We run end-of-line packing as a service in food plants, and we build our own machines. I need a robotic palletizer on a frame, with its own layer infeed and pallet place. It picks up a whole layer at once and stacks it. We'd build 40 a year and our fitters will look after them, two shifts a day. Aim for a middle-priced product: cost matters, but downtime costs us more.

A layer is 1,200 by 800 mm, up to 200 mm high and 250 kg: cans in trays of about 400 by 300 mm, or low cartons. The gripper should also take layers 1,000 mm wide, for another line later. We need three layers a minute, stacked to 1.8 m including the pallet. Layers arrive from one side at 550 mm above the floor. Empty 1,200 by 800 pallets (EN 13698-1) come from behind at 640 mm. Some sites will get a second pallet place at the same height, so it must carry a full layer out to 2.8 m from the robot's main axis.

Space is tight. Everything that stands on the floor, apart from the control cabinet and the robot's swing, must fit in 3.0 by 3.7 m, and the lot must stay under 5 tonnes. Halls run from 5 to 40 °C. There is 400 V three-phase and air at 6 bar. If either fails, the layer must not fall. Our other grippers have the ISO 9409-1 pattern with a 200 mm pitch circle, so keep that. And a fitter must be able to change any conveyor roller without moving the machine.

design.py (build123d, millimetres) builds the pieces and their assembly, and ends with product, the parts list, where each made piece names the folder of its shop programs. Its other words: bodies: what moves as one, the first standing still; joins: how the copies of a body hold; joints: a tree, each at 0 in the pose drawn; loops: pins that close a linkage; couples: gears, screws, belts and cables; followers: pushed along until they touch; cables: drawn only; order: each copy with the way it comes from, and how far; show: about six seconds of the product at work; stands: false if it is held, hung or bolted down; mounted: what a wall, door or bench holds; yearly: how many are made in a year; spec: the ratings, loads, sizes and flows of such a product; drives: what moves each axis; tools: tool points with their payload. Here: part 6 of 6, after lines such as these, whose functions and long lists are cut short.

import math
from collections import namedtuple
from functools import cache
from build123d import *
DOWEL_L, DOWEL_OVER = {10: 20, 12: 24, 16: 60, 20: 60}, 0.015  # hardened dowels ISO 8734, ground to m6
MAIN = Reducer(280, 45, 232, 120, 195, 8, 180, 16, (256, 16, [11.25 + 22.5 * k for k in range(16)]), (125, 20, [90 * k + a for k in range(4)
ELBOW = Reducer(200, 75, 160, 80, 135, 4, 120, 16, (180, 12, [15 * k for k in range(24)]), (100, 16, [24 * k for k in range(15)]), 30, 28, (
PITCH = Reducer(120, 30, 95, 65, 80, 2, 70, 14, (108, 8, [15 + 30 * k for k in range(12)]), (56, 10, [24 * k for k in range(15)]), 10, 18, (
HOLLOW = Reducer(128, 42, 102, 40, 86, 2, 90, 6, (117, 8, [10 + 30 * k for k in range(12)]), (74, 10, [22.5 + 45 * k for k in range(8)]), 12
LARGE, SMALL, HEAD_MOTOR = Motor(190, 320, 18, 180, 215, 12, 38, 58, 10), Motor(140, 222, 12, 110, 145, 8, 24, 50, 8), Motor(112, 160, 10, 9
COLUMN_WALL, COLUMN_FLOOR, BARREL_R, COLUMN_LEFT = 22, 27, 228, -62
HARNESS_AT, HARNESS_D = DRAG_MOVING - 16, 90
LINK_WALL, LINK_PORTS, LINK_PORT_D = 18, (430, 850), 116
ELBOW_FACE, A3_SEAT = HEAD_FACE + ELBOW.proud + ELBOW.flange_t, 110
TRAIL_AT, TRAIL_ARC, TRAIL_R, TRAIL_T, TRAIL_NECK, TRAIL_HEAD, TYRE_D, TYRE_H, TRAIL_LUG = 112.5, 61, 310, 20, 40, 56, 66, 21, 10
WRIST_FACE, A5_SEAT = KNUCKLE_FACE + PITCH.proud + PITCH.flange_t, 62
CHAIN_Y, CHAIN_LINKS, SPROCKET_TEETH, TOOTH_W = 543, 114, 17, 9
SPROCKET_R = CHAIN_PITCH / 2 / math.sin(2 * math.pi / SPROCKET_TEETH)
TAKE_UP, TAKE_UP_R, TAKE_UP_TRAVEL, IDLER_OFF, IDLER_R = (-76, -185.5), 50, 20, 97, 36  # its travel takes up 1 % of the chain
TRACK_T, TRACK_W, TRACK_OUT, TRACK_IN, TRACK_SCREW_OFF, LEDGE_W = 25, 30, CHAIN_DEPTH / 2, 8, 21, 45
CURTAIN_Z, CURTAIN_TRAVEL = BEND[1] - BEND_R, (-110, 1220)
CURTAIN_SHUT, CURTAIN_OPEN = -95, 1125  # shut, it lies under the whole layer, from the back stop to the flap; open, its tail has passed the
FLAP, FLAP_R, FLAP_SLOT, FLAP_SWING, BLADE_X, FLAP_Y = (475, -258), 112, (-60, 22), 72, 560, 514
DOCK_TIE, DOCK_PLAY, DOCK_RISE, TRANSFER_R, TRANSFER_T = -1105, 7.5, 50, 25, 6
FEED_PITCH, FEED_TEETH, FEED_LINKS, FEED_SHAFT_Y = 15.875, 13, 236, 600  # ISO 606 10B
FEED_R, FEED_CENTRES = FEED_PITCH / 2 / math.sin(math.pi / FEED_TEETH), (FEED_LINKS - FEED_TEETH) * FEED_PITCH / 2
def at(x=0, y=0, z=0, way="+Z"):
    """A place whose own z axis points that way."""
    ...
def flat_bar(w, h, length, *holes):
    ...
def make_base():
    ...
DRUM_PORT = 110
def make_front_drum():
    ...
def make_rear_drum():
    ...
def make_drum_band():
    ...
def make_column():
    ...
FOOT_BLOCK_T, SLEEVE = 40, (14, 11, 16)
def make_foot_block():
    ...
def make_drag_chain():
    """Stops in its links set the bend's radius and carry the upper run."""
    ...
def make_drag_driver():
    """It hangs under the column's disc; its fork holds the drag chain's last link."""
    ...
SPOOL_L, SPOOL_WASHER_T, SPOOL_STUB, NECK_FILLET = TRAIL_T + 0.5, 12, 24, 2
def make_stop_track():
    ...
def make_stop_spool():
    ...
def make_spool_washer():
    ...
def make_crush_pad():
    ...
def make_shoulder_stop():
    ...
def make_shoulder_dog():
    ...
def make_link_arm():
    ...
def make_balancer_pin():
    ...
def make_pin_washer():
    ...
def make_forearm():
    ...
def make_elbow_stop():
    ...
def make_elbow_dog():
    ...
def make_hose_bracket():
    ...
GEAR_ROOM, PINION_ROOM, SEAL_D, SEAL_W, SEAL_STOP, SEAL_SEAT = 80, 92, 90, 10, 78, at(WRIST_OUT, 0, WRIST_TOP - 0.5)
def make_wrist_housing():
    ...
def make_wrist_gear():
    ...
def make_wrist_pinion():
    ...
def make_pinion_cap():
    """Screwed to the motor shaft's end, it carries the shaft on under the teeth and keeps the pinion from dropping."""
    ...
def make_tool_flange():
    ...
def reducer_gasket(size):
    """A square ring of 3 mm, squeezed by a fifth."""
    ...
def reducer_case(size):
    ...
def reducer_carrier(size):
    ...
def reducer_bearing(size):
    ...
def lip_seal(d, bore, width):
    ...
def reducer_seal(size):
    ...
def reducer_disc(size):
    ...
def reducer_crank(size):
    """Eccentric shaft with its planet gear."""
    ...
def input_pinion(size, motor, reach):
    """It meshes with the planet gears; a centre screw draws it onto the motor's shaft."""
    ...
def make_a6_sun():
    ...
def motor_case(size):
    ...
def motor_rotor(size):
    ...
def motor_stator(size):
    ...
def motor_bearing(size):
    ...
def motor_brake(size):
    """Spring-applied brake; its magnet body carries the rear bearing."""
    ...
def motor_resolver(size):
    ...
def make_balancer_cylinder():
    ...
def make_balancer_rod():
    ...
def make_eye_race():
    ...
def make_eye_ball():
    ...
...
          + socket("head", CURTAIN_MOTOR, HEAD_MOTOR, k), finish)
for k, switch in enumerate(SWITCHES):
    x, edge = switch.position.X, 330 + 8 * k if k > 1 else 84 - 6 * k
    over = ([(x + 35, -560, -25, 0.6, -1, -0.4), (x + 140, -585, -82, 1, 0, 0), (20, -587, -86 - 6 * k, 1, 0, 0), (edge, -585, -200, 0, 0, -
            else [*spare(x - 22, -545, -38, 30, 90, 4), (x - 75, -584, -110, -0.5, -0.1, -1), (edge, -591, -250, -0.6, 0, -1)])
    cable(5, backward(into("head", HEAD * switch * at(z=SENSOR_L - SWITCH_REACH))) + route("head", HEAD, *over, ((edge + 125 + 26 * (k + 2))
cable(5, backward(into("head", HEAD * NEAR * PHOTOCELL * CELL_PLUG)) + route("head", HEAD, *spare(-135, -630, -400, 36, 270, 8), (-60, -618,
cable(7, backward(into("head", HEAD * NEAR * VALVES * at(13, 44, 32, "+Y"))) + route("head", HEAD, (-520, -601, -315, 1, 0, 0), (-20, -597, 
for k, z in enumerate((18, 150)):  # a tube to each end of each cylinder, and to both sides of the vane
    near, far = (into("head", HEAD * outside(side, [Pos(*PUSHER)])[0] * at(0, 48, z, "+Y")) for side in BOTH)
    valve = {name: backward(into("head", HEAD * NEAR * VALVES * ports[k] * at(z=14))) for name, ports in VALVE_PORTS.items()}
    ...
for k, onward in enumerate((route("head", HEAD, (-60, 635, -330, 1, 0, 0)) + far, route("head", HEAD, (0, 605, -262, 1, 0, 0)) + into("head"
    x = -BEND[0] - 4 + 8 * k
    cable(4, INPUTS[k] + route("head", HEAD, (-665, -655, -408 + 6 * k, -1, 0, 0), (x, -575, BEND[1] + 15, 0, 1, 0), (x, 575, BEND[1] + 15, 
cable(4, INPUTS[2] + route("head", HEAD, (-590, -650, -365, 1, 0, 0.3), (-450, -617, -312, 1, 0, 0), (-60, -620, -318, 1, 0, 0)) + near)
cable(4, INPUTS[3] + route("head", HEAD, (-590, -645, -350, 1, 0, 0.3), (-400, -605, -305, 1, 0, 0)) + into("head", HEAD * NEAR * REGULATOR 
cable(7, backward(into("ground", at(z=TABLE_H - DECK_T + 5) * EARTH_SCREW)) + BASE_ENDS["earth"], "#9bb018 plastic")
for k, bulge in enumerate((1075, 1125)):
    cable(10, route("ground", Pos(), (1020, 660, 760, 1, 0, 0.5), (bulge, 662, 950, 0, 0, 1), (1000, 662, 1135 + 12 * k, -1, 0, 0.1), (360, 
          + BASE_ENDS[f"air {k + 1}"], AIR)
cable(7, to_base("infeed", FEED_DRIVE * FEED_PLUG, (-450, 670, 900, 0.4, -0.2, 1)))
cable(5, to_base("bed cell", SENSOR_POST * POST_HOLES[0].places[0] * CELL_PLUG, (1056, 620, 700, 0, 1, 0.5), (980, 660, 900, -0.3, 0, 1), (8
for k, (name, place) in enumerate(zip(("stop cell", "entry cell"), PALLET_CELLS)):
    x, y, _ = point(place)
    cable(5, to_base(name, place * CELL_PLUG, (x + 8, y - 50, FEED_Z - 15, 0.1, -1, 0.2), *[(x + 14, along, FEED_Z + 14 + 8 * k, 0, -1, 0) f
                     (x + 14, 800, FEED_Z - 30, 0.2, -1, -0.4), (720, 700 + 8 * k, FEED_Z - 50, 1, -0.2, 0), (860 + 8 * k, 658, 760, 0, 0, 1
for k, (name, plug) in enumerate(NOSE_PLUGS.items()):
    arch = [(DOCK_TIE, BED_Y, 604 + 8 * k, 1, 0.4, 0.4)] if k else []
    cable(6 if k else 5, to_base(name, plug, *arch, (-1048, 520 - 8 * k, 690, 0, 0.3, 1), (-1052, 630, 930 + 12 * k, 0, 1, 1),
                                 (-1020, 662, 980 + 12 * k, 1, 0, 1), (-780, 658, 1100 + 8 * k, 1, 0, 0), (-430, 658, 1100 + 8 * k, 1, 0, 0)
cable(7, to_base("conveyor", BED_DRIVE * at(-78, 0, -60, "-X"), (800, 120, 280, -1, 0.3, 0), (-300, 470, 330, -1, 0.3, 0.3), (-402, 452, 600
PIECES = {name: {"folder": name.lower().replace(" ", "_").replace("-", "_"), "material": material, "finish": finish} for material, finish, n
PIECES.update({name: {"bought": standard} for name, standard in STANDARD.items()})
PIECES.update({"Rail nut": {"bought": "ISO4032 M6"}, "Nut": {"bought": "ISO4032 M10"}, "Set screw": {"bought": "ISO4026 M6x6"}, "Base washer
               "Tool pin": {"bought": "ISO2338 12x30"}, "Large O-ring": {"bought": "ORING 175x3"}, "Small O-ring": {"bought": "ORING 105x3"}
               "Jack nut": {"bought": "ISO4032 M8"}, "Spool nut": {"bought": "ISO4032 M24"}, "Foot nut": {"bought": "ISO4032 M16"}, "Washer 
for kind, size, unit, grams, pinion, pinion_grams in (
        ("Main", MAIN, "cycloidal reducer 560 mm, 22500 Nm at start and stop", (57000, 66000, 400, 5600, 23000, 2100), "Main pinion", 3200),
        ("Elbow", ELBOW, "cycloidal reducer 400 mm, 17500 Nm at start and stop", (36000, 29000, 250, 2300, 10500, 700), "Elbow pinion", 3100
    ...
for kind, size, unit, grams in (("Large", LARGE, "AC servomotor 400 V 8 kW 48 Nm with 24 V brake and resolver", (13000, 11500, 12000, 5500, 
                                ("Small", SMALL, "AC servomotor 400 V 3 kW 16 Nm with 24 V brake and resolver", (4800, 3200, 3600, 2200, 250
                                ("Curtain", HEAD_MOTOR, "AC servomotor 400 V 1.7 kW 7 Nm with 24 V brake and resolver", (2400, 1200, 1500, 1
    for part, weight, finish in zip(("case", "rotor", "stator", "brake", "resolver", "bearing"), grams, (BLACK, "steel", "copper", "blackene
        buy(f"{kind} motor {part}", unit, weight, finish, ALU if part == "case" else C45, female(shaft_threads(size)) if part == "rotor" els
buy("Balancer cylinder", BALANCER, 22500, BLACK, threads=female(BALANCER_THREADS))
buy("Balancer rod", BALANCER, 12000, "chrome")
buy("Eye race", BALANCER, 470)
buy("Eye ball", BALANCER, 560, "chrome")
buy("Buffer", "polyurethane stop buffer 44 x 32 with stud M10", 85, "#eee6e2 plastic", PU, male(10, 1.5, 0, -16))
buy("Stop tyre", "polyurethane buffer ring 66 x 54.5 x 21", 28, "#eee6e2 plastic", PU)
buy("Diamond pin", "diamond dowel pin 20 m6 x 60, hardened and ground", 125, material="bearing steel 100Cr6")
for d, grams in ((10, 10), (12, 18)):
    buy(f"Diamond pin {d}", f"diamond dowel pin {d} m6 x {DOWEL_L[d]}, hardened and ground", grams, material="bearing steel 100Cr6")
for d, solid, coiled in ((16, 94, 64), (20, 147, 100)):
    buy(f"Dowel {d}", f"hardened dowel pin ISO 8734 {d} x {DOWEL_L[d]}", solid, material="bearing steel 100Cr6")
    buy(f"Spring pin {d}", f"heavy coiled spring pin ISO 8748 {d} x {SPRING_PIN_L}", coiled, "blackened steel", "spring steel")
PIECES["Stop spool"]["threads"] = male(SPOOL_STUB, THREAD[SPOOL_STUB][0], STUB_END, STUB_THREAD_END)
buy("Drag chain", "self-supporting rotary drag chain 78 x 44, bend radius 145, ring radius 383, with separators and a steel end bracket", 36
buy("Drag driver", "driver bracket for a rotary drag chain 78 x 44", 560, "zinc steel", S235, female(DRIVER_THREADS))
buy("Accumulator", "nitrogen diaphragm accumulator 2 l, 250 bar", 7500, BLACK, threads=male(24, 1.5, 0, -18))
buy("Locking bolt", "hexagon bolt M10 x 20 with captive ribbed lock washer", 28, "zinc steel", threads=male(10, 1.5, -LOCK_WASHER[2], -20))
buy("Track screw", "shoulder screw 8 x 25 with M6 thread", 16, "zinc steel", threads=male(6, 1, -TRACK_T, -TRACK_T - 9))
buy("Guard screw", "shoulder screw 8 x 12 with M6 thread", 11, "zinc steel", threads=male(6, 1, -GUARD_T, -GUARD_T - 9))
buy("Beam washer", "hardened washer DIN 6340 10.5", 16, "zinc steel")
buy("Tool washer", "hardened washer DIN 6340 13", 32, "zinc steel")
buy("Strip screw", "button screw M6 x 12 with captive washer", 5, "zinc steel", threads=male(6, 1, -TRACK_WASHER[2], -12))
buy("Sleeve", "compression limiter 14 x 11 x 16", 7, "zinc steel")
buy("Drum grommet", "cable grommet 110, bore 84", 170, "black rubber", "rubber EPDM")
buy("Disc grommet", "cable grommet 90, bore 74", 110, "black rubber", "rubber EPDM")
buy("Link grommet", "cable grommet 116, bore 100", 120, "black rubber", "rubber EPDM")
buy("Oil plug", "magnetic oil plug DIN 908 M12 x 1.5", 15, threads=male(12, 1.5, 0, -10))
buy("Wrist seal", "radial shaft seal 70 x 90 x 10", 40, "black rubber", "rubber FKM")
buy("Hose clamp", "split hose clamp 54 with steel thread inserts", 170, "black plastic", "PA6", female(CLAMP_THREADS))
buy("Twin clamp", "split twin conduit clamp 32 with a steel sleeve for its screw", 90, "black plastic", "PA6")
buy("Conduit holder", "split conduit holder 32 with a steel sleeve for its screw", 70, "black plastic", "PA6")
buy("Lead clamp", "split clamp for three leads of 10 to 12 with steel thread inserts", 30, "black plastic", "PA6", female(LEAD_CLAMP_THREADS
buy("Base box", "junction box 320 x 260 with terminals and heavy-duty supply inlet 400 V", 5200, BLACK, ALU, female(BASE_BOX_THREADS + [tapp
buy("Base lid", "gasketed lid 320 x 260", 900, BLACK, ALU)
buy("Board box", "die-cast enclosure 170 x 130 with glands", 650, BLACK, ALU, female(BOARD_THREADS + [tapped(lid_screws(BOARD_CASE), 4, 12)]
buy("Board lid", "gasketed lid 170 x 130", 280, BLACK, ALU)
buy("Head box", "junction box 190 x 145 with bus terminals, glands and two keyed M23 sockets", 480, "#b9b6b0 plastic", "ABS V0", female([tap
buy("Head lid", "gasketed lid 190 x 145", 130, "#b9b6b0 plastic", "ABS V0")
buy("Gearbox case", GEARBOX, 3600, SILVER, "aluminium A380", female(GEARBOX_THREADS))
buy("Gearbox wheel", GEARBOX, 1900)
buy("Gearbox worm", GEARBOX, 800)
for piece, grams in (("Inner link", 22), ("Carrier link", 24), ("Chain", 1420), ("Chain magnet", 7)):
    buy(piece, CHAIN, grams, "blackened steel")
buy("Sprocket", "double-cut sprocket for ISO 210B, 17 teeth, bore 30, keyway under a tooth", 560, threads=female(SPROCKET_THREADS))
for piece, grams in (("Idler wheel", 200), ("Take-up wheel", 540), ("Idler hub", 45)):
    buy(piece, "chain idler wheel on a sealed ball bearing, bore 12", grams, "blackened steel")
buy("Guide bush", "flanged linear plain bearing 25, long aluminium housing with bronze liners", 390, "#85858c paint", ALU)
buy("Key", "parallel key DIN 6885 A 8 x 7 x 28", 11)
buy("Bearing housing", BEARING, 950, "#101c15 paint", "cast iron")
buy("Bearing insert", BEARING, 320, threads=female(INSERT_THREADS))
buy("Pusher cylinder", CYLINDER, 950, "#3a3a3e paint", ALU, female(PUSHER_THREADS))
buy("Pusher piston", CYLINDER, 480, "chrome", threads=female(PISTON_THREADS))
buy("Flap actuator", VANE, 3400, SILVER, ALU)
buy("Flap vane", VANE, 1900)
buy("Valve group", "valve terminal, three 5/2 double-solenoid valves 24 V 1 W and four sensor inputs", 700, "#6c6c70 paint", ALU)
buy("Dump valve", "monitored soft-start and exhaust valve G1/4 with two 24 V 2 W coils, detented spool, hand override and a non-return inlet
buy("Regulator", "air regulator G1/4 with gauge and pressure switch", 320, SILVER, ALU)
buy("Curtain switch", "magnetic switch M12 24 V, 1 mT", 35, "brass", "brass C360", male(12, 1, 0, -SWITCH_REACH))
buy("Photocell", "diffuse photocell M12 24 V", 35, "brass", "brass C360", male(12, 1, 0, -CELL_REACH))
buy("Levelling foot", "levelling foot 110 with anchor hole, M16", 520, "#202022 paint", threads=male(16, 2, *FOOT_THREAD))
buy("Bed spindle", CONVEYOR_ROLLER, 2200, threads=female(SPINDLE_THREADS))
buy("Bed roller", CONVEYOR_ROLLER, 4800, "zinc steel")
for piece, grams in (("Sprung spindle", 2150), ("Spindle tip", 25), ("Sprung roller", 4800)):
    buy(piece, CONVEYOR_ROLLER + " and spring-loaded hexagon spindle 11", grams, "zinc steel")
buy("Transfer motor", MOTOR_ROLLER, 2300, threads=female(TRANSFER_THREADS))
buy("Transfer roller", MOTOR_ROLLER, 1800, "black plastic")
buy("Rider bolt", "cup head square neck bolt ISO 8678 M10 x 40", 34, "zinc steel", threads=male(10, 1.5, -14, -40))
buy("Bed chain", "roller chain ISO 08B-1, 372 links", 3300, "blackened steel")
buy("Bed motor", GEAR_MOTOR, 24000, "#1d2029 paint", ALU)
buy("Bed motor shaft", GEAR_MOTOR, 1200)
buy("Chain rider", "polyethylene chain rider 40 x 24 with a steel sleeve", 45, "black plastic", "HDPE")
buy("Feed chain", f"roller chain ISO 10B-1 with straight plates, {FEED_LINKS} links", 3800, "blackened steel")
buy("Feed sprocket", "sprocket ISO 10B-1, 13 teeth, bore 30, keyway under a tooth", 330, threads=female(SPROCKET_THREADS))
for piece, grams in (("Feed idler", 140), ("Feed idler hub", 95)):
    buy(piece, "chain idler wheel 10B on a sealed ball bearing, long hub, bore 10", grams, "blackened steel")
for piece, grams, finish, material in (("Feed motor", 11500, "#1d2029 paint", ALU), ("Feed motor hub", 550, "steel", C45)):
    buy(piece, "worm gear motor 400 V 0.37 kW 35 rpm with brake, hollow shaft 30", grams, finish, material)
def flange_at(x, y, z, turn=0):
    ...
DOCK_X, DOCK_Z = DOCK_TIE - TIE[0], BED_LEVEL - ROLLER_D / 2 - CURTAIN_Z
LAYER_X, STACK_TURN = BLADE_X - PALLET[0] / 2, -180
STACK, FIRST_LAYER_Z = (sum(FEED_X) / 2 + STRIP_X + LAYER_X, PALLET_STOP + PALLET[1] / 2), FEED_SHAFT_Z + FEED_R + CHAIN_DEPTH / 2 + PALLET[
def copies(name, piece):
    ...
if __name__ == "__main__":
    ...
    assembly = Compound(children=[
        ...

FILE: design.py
        *copies("Transfer motor", make_transfer_motor()),  # Transfer motor
        *copies("Transfer roller", make_transfer_roller()),  # Transfer roller
        *copies("Feed leg", make_feed_leg()),  # Feed leg
        *copies("Feed bearer", make_feed_bearer()),  # Feed bearer
        *copies("Feed rail", make_feed_rail()),  # Feed rail
        *copies("Feed cheek", make_feed_cheek()),  # Feed cheek
        *copies("Idler cheek", make_idler_cheek()),  # Idler cheek
        *copies("End guard", make_end_guard()),  # End guard
        *copies("Pallet stop", make_pallet_stop()),  # Pallet stop
        *copies("Rail tab", make_rail_tab()),  # Rail tab
        *copies("Wear strip", make_wear_strip()),  # Wear strip
        *copies("Strip screw", washer_screw("ISO7380", 6, 12, TRACK_WASHER)),  # Strip screw
        *copies("Spacer", make_spacer()),  # Spacer
        *copies("Feed guide", make_feed_guide()),  # Feed guide
        *copies("Feed shaft", make_feed_shaft()),  # Feed shaft
        *copies("Key", make_key()),  # Key
        *copies("Feed sprocket", sprocket(FEED_R, FEED_TEETH)),  # Feed sprocket
        *copies("Set screw", make_set_screw()),  # Set screw
        *copies("Bearing housing", make_bearing_housing()),  # Bearing housing
        *copies("Bearing insert", make_bearing_insert()),  # Bearing insert
        *copies("Locking bolt", washer_screw("ISO4017", 10, 20, LOCK_WASHER)),  # Locking bolt
        *copies("Feed motor", make_feed_motor()),  # Feed motor
        *copies("Feed motor hub", make_feed_motor_hub()),  # Feed motor hub
        *copies("Feed idler", make_feed_idler()),  # Feed idler
        *copies("Feed idler hub", make_feed_idler_hub()),  # Feed idler hub
        *copies("Washer M10", washer(*M10_WASHER)),  # Washer M10
        *copies("Feed chain", make_feed_chain()),  # Feed chain
        *copies("Base pin", dowel(20, 60)),  # Base pin
        *copies("Diamond pin", diamond_pin(20)),  # Diamond pin
        *copies("Base", make_base()),  # Base
        *copies("Diamond pin 12", diamond_pin(12)),  # Diamond pin 12
        *copies("Base washer", washer(*BASE_WASHER)),  # Base washer
        *copies("Drag chain", make_drag_chain()),  # Drag chain

        *copies("Main reducer case", reducer_case(MAIN)),  # Main reducer case
        *copies("Main reducer seal", reducer_seal(MAIN)),  # Main reducer seal
        *copies("Main reducer crank", reducer_crank(MAIN)),  # Main reducer crank
        *copies("Main reducer carrier", reducer_carrier(MAIN)),  # Main reducer carrier
        *copies("Main reducer bearing", reducer_bearing(MAIN)),  # Main reducer bearing
        *copies("Main reducer disc", reducer_disc(MAIN)),  # Main reducer disc
        *copies("Main reducer gasket", reducer_gasket(MAIN)),  # Main reducer gasket
        *copies("Oil plug", make_oil_plug()),  # Oil plug
        *copies("Stop track", make_stop_track()),  # Stop track
        *copies("Stop spool", make_stop_spool()),  # Stop spool
        *copies("Stop tyre", washer(TYRE_D, TRAIL_HEAD - 1.5, TYRE_H)),  # Stop tyre
        *copies("Spool washer", make_spool_washer()),  # Spool washer
        *copies("Spool nut", nut(SPOOL_STUB, 36, 21.5)),  # Spool nut
        *copies("Spring pin 20", spring_pin(20)),  # Spring pin 20
        *copies("Column", make_column()),  # Column
        *copies("Crush pad", make_crush_pad()),  # Crush pad
        *copies("Drag driver", make_drag_driver()),  # Drag driver
        *copies("Dowel 20", dowel(20 + DOWEL_OVER, DOWEL_L[20])),  # Dowel 20
        *copies("Balancer pin", make_balancer_pin()),  # Balancer pin
        *copies("Foot block", make_foot_block()),  # Foot block
        *copies("Sleeve", washer(*SLEEVE)),  # Sleeve
        *copies("Shoulder stop", make_shoulder_stop()),  # Shoulder stop
        *copies("Buffer", make_buffer()),  # Buffer
        *copies("Disc grommet", grommet(HARNESS_D, 74, 21)),  # Disc grommet
        *copies("Hose clamp", make_hose_clamp()),  # Hose clamp
        *copies("Board box", make_board_box()),  # Board box
        *copies("Resolver board", make_resolver_board()),  # Resolver board
        *copies("Board lid", lid(BOARD_CASE)),  # Board lid
        *copies("Large motor case", motor_case(LARGE)),  # Large motor case
        *copies("Large motor rotor", motor_rotor(LARGE)),  # Large motor rotor
        *copies("Large motor stator", motor_stator(LARGE)),  # Large motor stator
        *copies("Large motor brake", motor_brake(LARGE)),  # Large motor brake
        *copies("Large motor resolver", motor_resolver(LARGE)),  # Large motor resolver
        *copies("Large motor bearing", motor_bearing(LARGE)),  # Large motor bearing
        *copies("Large O-ring", o_ring(175, 3)),  # Large O-ring
        *copies("Main pinion", input_pinion(MAIN, LARGE, COLUMN_FLOOR + MAIN.proud + MAIN.flange_t + MAIN.depth - 1)),  # Main pinion
        *copies("Front drum", make_front_drum()),  # Front drum
        *copies("Drum band", make_drum_band()),  # Drum band
        *copies("Rear drum", make_rear_drum()),  # Rear drum
        *copies("Base box", make_base_box()),  # Base box
        *copies("Drum grommet", grommet(DRUM_PORT, 84, 24)),  # Drum grommet
        *copies("Base lid", lid(BASE_CASE)),  # Base lid
        *copies("Link arm", make_link_arm()),  # Link arm
        *copies("Link grommet", grommet(LINK_PORT_D, 100, 16)),  # Link grommet
        *copies("Shoulder dog", make_shoulder_dog()),  # Shoulder dog
        *copies("Dowel 16", dowel(16 + DOWEL_OVER, DOWEL_L[16])),  # Dowel 16
        *copies("Elbow stop", make_elbow_stop()),  # Elbow stop
        *copies("Spring pin 16", spring_pin(16)),  # Spring pin 16
        *copies("Balancer cylinder", make_balancer_cylinder()),  # Balancer cylinder
        *copies("Balancer rod", make_balancer_rod()),  # Balancer rod
        *copies("Eye race", make_eye_race()),  # Eye race
        *copies("Eye ball", make_eye_ball()),  # Eye ball
        *copies("Accumulator", make_accumulator()),  # Accumulator
        *copies("Pin washer", make_pin_washer()),  # Pin washer
        *copies("Forearm", make_forearm()),  # Forearm
        *copies("Diamond pin 10", diamond_pin(10)),  # Diamond pin 10
        *copies("Elbow reducer case", reducer_case(ELBOW)),  # Elbow reducer case
        *copies("Elbow reducer seal", reducer_seal(ELBOW)),  # Elbow reducer seal
        *copies("Elbow reducer crank", reducer_crank(ELBOW)),  # Elbow reducer crank
        *copies("Elbow reducer carrier", reducer_carrier(ELBOW)),  # Elbow reducer carrier
        *copies("Elbow reducer bearing", reducer_bearing(ELBOW)),  # Elbow reducer bearing
        *copies("Elbow reducer disc", reducer_disc(ELBOW)),  # Elbow reducer disc
        *copies("Elbow reducer gasket", reducer_gasket(ELBOW)),  # Elbow reducer gasket
        *copies("Elbow dog", make_elbow_dog()),  # Elbow dog
        *copies("Twin clamp", make_twin_clamp()),  # Twin clamp
        *copies("Hose bracket", make_hose_bracket()),  # Hose bracket
        *copies("Elbow pinion", input_pinion(ELBOW, LARGE, A3_SEAT - ELBOW_FACE - ELBOW.depth + 40)),  # Elbow pinion
        *copies("Wrist housing", make_wrist_housing()),  # Wrist housing
        *copies("Hollow reducer sun", make_a6_sun()),  # Hollow reducer sun
        *copies("Hollow reducer case", reducer_case(HOLLOW)),  # Hollow reducer case
        *copies("Hollow reducer seal", reducer_seal(HOLLOW)),  # Hollow reducer seal
        *copies("Hollow reducer crank", reducer_crank(HOLLOW)),  # Hollow reducer crank
        *copies("Hollow reducer carrier", reducer_carrier(HOLLOW)),  # Hollow reducer carrier
        *copies("Hollow reducer bearing", reducer_bearing(HOLLOW)),  # Hollow reducer bearing
        *copies("Hollow reducer disc", reducer_disc(HOLLOW)),  # Hollow reducer disc
        *copies("Hollow reducer gasket", reducer_gasket(HOLLOW)),  # Hollow reducer gasket
        *copies("Wrist gear", make_wrist_gear()),  # Wrist gear
        *copies("Wrist seal", lip_seal(SEAL_D, 70, 10)),  # Wrist seal
        *copies("Tool flange", make_tool_flange()),  # Tool flange
        *copies("Tool pin", dowel(12, 30)),  # Tool pin
        *copies("Small motor case", motor_case(SMALL)),  # Small motor case
        *copies("Small motor rotor", motor_rotor(SMALL)),  # Small motor rotor
        *copies("Small motor stator", motor_stator(SMALL)),  # Small motor stator
        *copies("Small motor brake", motor_brake(SMALL)),  # Small motor brake
        *copies("Small motor resolver", motor_resolver(SMALL)),  # Small motor resolver
        *copies("Small motor bearing", motor_bearing(SMALL)),  # Small motor bearing
        *copies("Small O-ring", o_ring(105, 3)),  # Small O-ring
        *copies("Wrist pinion", make_wrist_pinion()),  # Wrist pinion
        *copies("Pinion cap", make_pinion_cap()),  # Pinion cap
        *copies("Pitch reducer case", reducer_case(PITCH)),  # Pitch reducer case
        *copies("Pitch reducer seal", reducer_seal(PITCH)),  # Pitch reducer seal
        *copies("Pitch reducer crank", reducer_crank(PITCH)),  # Pitch reducer crank
        *copies("Pitch reducer carrier", reducer_carrier(PITCH)),  # Pitch reducer carrier
        *copies("Pitch reducer bearing", reducer_bearing(PITCH)),  # Pitch reducer bearing
        *copies("Pitch reducer disc", reducer_disc(PITCH)),  # Pitch reducer disc
        *copies("Pitch reducer gasket", reducer_gasket(PITCH)),  # Pitch reducer gasket
        *copies("Pitch pinion", input_pinion(PITCH, SMALL, A5_SEAT - WRIST_FACE - PITCH.depth + 22)),  # Pitch pinion
        *copies("Side plate", make_side_plate()),  # Side plate
        *copies("Ledge", make_ledge()),  # Ledge
        *copies("Bottom track", make_bottom_track()),  # Bottom track
        *copies("Outer track", make_outer_track()),  # Outer track
        *copies("Bottom rail", make_bottom_rail()),  # Bottom rail
        *copies("Inner track", make_inner_track()),  # Inner track
        *copies("Top rail", make_top_rail()),  # Top rail
        *copies("Short rail", make_short_rail()),  # Short rail
        *copies("Track screw", shoulder_screw(TRACK_T)),  # Track screw
        *copies("Idler guard", make_idler_guard()),  # Idler guard
        *copies("Guard screw", shoulder_screw(GUARD_T)),  # Guard screw
        *copies("Idler stud", make_idler_stud()),  # Idler stud
        *copies("Take-up slide", make_take_up_slide()),  # Take-up slide
        *copies("Idler wheel", idler_wheel(IDLER_R)),  # Idler wheel
        *copies("Idler hub", washer(IDLER_HUB, 12.1, IDLER_W)),  # Idler hub
        *copies("Take-up wheel", idler_wheel(TAKE_UP_R)),  # Take-up wheel
        *copies("Jack bracket", make_jack_bracket()),  # Jack bracket
        *copies("Jack nut", nut(8, 13, 6.8)),  # Jack nut
        *copies("Guide bush", make_guide_bush()),  # Guide bush
        *copies("Pusher cylinder", make_pusher_cylinder()),  # Pusher cylinder
        *copies("Pusher piston", make_pusher_piston()),  # Pusher piston
        *copies("Guide rod", make_guide_rod()),  # Guide rod
        *copies("Side bar", make_side_bar()),  # Side bar
        *copies("Bridge beam", make_bridge_beam()),  # Bridge beam
        *copies("Beam pin", dowel(6, 20)),  # Beam pin
        *copies("Tie bar", make_tie_bar()),  # Tie bar
        *copies("Drive shaft", make_drive_shaft()),  # Drive shaft
        *copies("Sprocket", sprocket(SPROCKET_R, SPROCKET_TEETH)),  # Sprocket
        *copies("Return shaft", make_return_shaft()),  # Return shaft
        *copies("Flap shaft", make_flap_shaft()),  # Flap shaft
        *copies("Flap journal", make_flap_journal()),  # Flap journal
        *copies("Flap arm", make_flap_arm()),  # Flap arm
        *copies("Flap stub", make_flap_stub()),  # Flap stub
        *copies("Flap blade", make_flap_blade()),  # Flap blade
        *copies("Flap tube", make_flap_tube()),  # Flap tube
        *copies("Inner link", make_inner_link()),  # Inner link
        *copies("Carrier link", make_carrier_link()),  # Carrier link
        *copies("Roller tube", make_roller_tube()),  # Roller tube
        *copies("Roller bush", make_roller_bush()),  # Roller bush
        *copies("Chain", make_chain()),  # Chain
        *copies("Chain magnet", flat_bar(*MAGNET)),  # Chain magnet
        *copies("Gearbox worm", make_gearbox_worm()),  # Gearbox worm
        *copies("Gearbox wheel", make_gearbox_wheel()),  # Gearbox wheel
        *copies("Gearbox case", make_gearbox_case()),  # Gearbox case
        *copies("Torque arm", make_torque_arm()),  # Torque arm
        *copies("Curtain motor case", motor_case(HEAD_MOTOR)),  # Curtain motor case
        *copies("Curtain motor rotor", motor_rotor(HEAD_MOTOR)),  # Curtain motor rotor
        *copies("Curtain motor stator", motor_stator(HEAD_MOTOR)),  # Curtain motor stator
        *copies("Curtain motor brake", motor_brake(HEAD_MOTOR)),  # Curtain motor brake
        *copies("Curtain motor resolver", motor_resolver(HEAD_MOTOR)),  # Curtain motor resolver
        *copies("Curtain motor bearing", motor_bearing(HEAD_MOTOR)),  # Curtain motor bearing
        *copies("Flap actuator", make_flap_actuator()),  # Flap actuator
        *copies("Flap vane", make_flap_vane()),  # Flap vane
        *copies("Head box", make_head_box()),  # Head box
        *copies("Head lid", lid(HEAD_CASE)),  # Head lid
        *copies("Valve group", make_valve_group()),  # Valve group
        *copies("Regulator", make_regulator()),  # Regulator
        *copies("Sensor rail", make_sensor_rail()),  # Sensor rail
        *copies("Curtain switch", sensor(SWITCH_REACH)),  # Curtain switch
        *copies("Adapter plate", make_adapter_plate()),  # Adapter plate
        *copies("Conduit holder", make_conduit_holder()),  # Conduit holder
        *copies("Dump valve", make_dump_valve()),  # Dump valve
        *copies("Lead tray", make_lead_tray()),  # Lead tray
        *copies("Lead clamp", make_lead_clamp()),  # Lead clamp
        *copies("Beam washer", washer(*BEAM_WASHER)),  # Beam washer
        *copies("Centring ring", make_centring_ring()),  # Centring ring
        *copies("Tool washer", washer(*TOOL_WASHER)),  # Tool washer
        *copies("Bolt M6x12", screw("ISO4017", 6, 12)),  # Bolt M6x12
        *copies("Bolt M8x12", screw("ISO4017", 8, 12)),  # Bolt M8x12
        *copies("Bolt M8x70", screw("ISO4017", 8, 70)),  # Bolt M8x70
        *copies("Bolt M10x20", screw("ISO4017", 10, 20)),  # Bolt M10x20
        *copies("Bolt M10x50", screw("ISO4017", 10, 50)),  # Bolt M10x50
        *copies("Bolt M10x60", screw("ISO4017", 10, 60)),  # Bolt M10x60
        *copies("Bolt M10x90", screw("ISO4017", 10, 90)),  # Bolt M10x90
        *copies("Bolt M10x120", screw("ISO4017", 10, 120)),  # Bolt M10x120
        *copies("Bolt M12x25", screw("ISO4017", 12, 25)),  # Bolt M12x25
        *copies("Bolt M16x30", screw("ISO4017", 16, 30)),  # Bolt M16x30
        *copies("Bolt M24x75", screw("ISO4017", 24, 75)),  # Bolt M24x75
        *copies("Cap screw M3x6", screw("ISO4762", 3, 6)),  # Cap screw M3x6
        *copies("Cap screw M4x16", screw("ISO4762", 4, 16)),  # Cap screw M4x16
        *copies("Cap screw M5x12", screw("ISO4762", 5, 12)),  # Cap screw M5x12
        *copies("Cap screw M5x16", screw("ISO4762", 5, 16)),  # Cap screw M5x16
        *copies("Cap screw M5x20", screw("ISO4762", 5, 20)),  # Cap screw M5x20
        *copies("Cap screw M5x30", screw("ISO4762", 5, 30)),  # Cap screw M5x30
        *copies("Cap screw M6x16", screw("ISO4762", 6, 16)),  # Cap screw M6x16
        *copies("Cap screw M6x25", screw("ISO4762", 6, 25)),  # Cap screw M6x25
        *copies("Cap screw M6x30", screw("ISO4762", 6, 30)),  # Cap screw M6x30
        *copies("Cap screw M6x60", screw("ISO4762", 6, 60)),  # Cap screw M6x60
        *copies("Cap screw M8x16", screw("ISO4762", 8, 16)),  # Cap screw M8x16
        *copies("Cap screw M8x20", screw("ISO4762", 8, 20)),  # Cap screw M8x20
        *copies("Cap screw M8x25", screw("ISO4762", 8, 25)),  # Cap screw M8x25
        *copies("Cap screw M8x40", screw("ISO4762", 8, 40)),  # Cap screw M8x40
        *copies("Cap screw M8x50", screw("ISO4762", 8, 50)),  # Cap screw M8x50
        *copies("Cap screw M8x60", screw("ISO4762", 8, 60)),  # Cap screw M8x60
        *copies("Cap screw M10x25", screw("ISO4762", 10, 25)),  # Cap screw M10x25
        *copies("Cap screw M10x30", screw("ISO4762", 10, 30)),  # Cap screw M10x30
        *copies("Cap screw M10x40", screw("ISO4762", 10, 40)),  # Cap screw M10x40
        *copies("Cap screw M12x30", screw("ISO4762", 12, 30)),  # Cap screw M12x30
        *copies("Cap screw M12x40", screw("ISO4762", 12, 40)),  # Cap screw M12x40
        *copies("Cap screw M12x45", screw("ISO4762", 12, 45)),  # Cap screw M12x45
        *copies("Cap screw M12x65", screw("ISO4762", 12, 65)),  # Cap screw M12x65
        *copies("Cap screw M12x70", screw("ISO4762", 12, 70)),  # Cap screw M12x70
        *copies("Cap screw M16x55", screw("ISO4762", 16, 55)),  # Cap screw M16x55
        *copies("Cap screw M16x60", screw("ISO4762", 16, 60)),  # Cap screw M16x60
        *copies("Cap screw M16x70", screw("ISO4762", 16, 70)),  # Cap screw M16x70
        *copies("Cap screw M16x90", screw("ISO4762", 16, 90)),  # Cap screw M16x90
        *copies("Cap screw M20x60", screw("ISO4762", 20, 60)),  # Cap screw M20x60
        *copies("Button screw M5x10", screw("ISO7380", 5, 10)),  # Button screw M5x10
        *copies("Button screw M6x8", screw("ISO7380", 6, 8)),  # Button screw M6x8
        *copies("Button screw M6x12", screw("ISO7380", 6, 12)),  # Button screw M6x12
        *copies("Button screw M6x16", screw("ISO7380", 6, 16)),  # Button screw M6x16
        *copies("Button screw M8x35", screw("ISO7380", 8, 35)),  # Button screw M8x35
    ])

product = {
    "name": "Five-axis layer palletizer on a steel table",
    "yearly": 40,
    "pieces": PIECES,
    "bodies": BODIES,
    "joins": JOINS,
    "joints": JOINTS,
    "loops": LOOPS,
    "couples": COUPLES,
    "followers": FOLLOWERS,
    "drives": DRIVES,
    "tools": [{"on": "Adapter plate-1", "at": point(HEAD * at(z=CURTAIN_Z + 100)), "payload_kg": 250}],  # with the head itself, the arm's rated 470 kg
    "cables": CABLES,
    "order": cell.steps,
    "show": [
        {"move": {**flange_at(-1700, -1700, 1250), "flap": FLAP_SWING, "curtain drive": round(CURTAIN_SHUT / MM_A_DEGREE)}, "seconds": 0.9},
        {"move": flange_at(DOCK_X - 500, 0, DOCK_Z - DOCK_RISE), "seconds": 0.7},
        {"move": flange_at(DOCK_X, 0, DOCK_Z - DOCK_RISE), "seconds": 0.5},
        {"move": flange_at(DOCK_X, 0, DOCK_Z), "seconds": 0.2},
        {"move": {"conveyor": -250, "transfer 1": -400, "transfer 2": -400, "infeed": 160}, "seconds": 0.8},
        {"move": {"flap": 0, "near bar": 52, "far bar": 52}, "seconds": 0.9},
        {"move": flange_at(DOCK_X, 0, DOCK_Z - DOCK_RISE), "seconds": 0.2},
        {"move": flange_at(DOCK_X - 250, 0, DOCK_Z - DOCK_RISE), "seconds": 0.3},
        {"move": flange_at(DOCK_X - 250, 0, 1800), "seconds": 0.5},
        {"move": flange_at(*STACK, 1800, STACK_TURN), "seconds": 1.3},
        {"move": flange_at(*STACK, FIRST_LAYER_Z, STACK_TURN), "seconds": 0.5},
        {"move": {"curtain drive": round(CURTAIN_OPEN / MM_A_DEGREE)}, "seconds": 1.9},
        {"move": flange_at(STACK[0], STACK[1] + 400, 1900, STACK_TURN), "seconds": 0.6},
    ],
    "stands": False,  # the floor anchors belong to the building and are left out
    "mounted": feet + [f"Levelling foot-{k + 1}" for k in range(len(PLACES["Levelling foot"]))],
    "spec": {"grams": 4450000, "volts": 400, "mates": [["Tool flange-1", "PCD 200"]]},
}
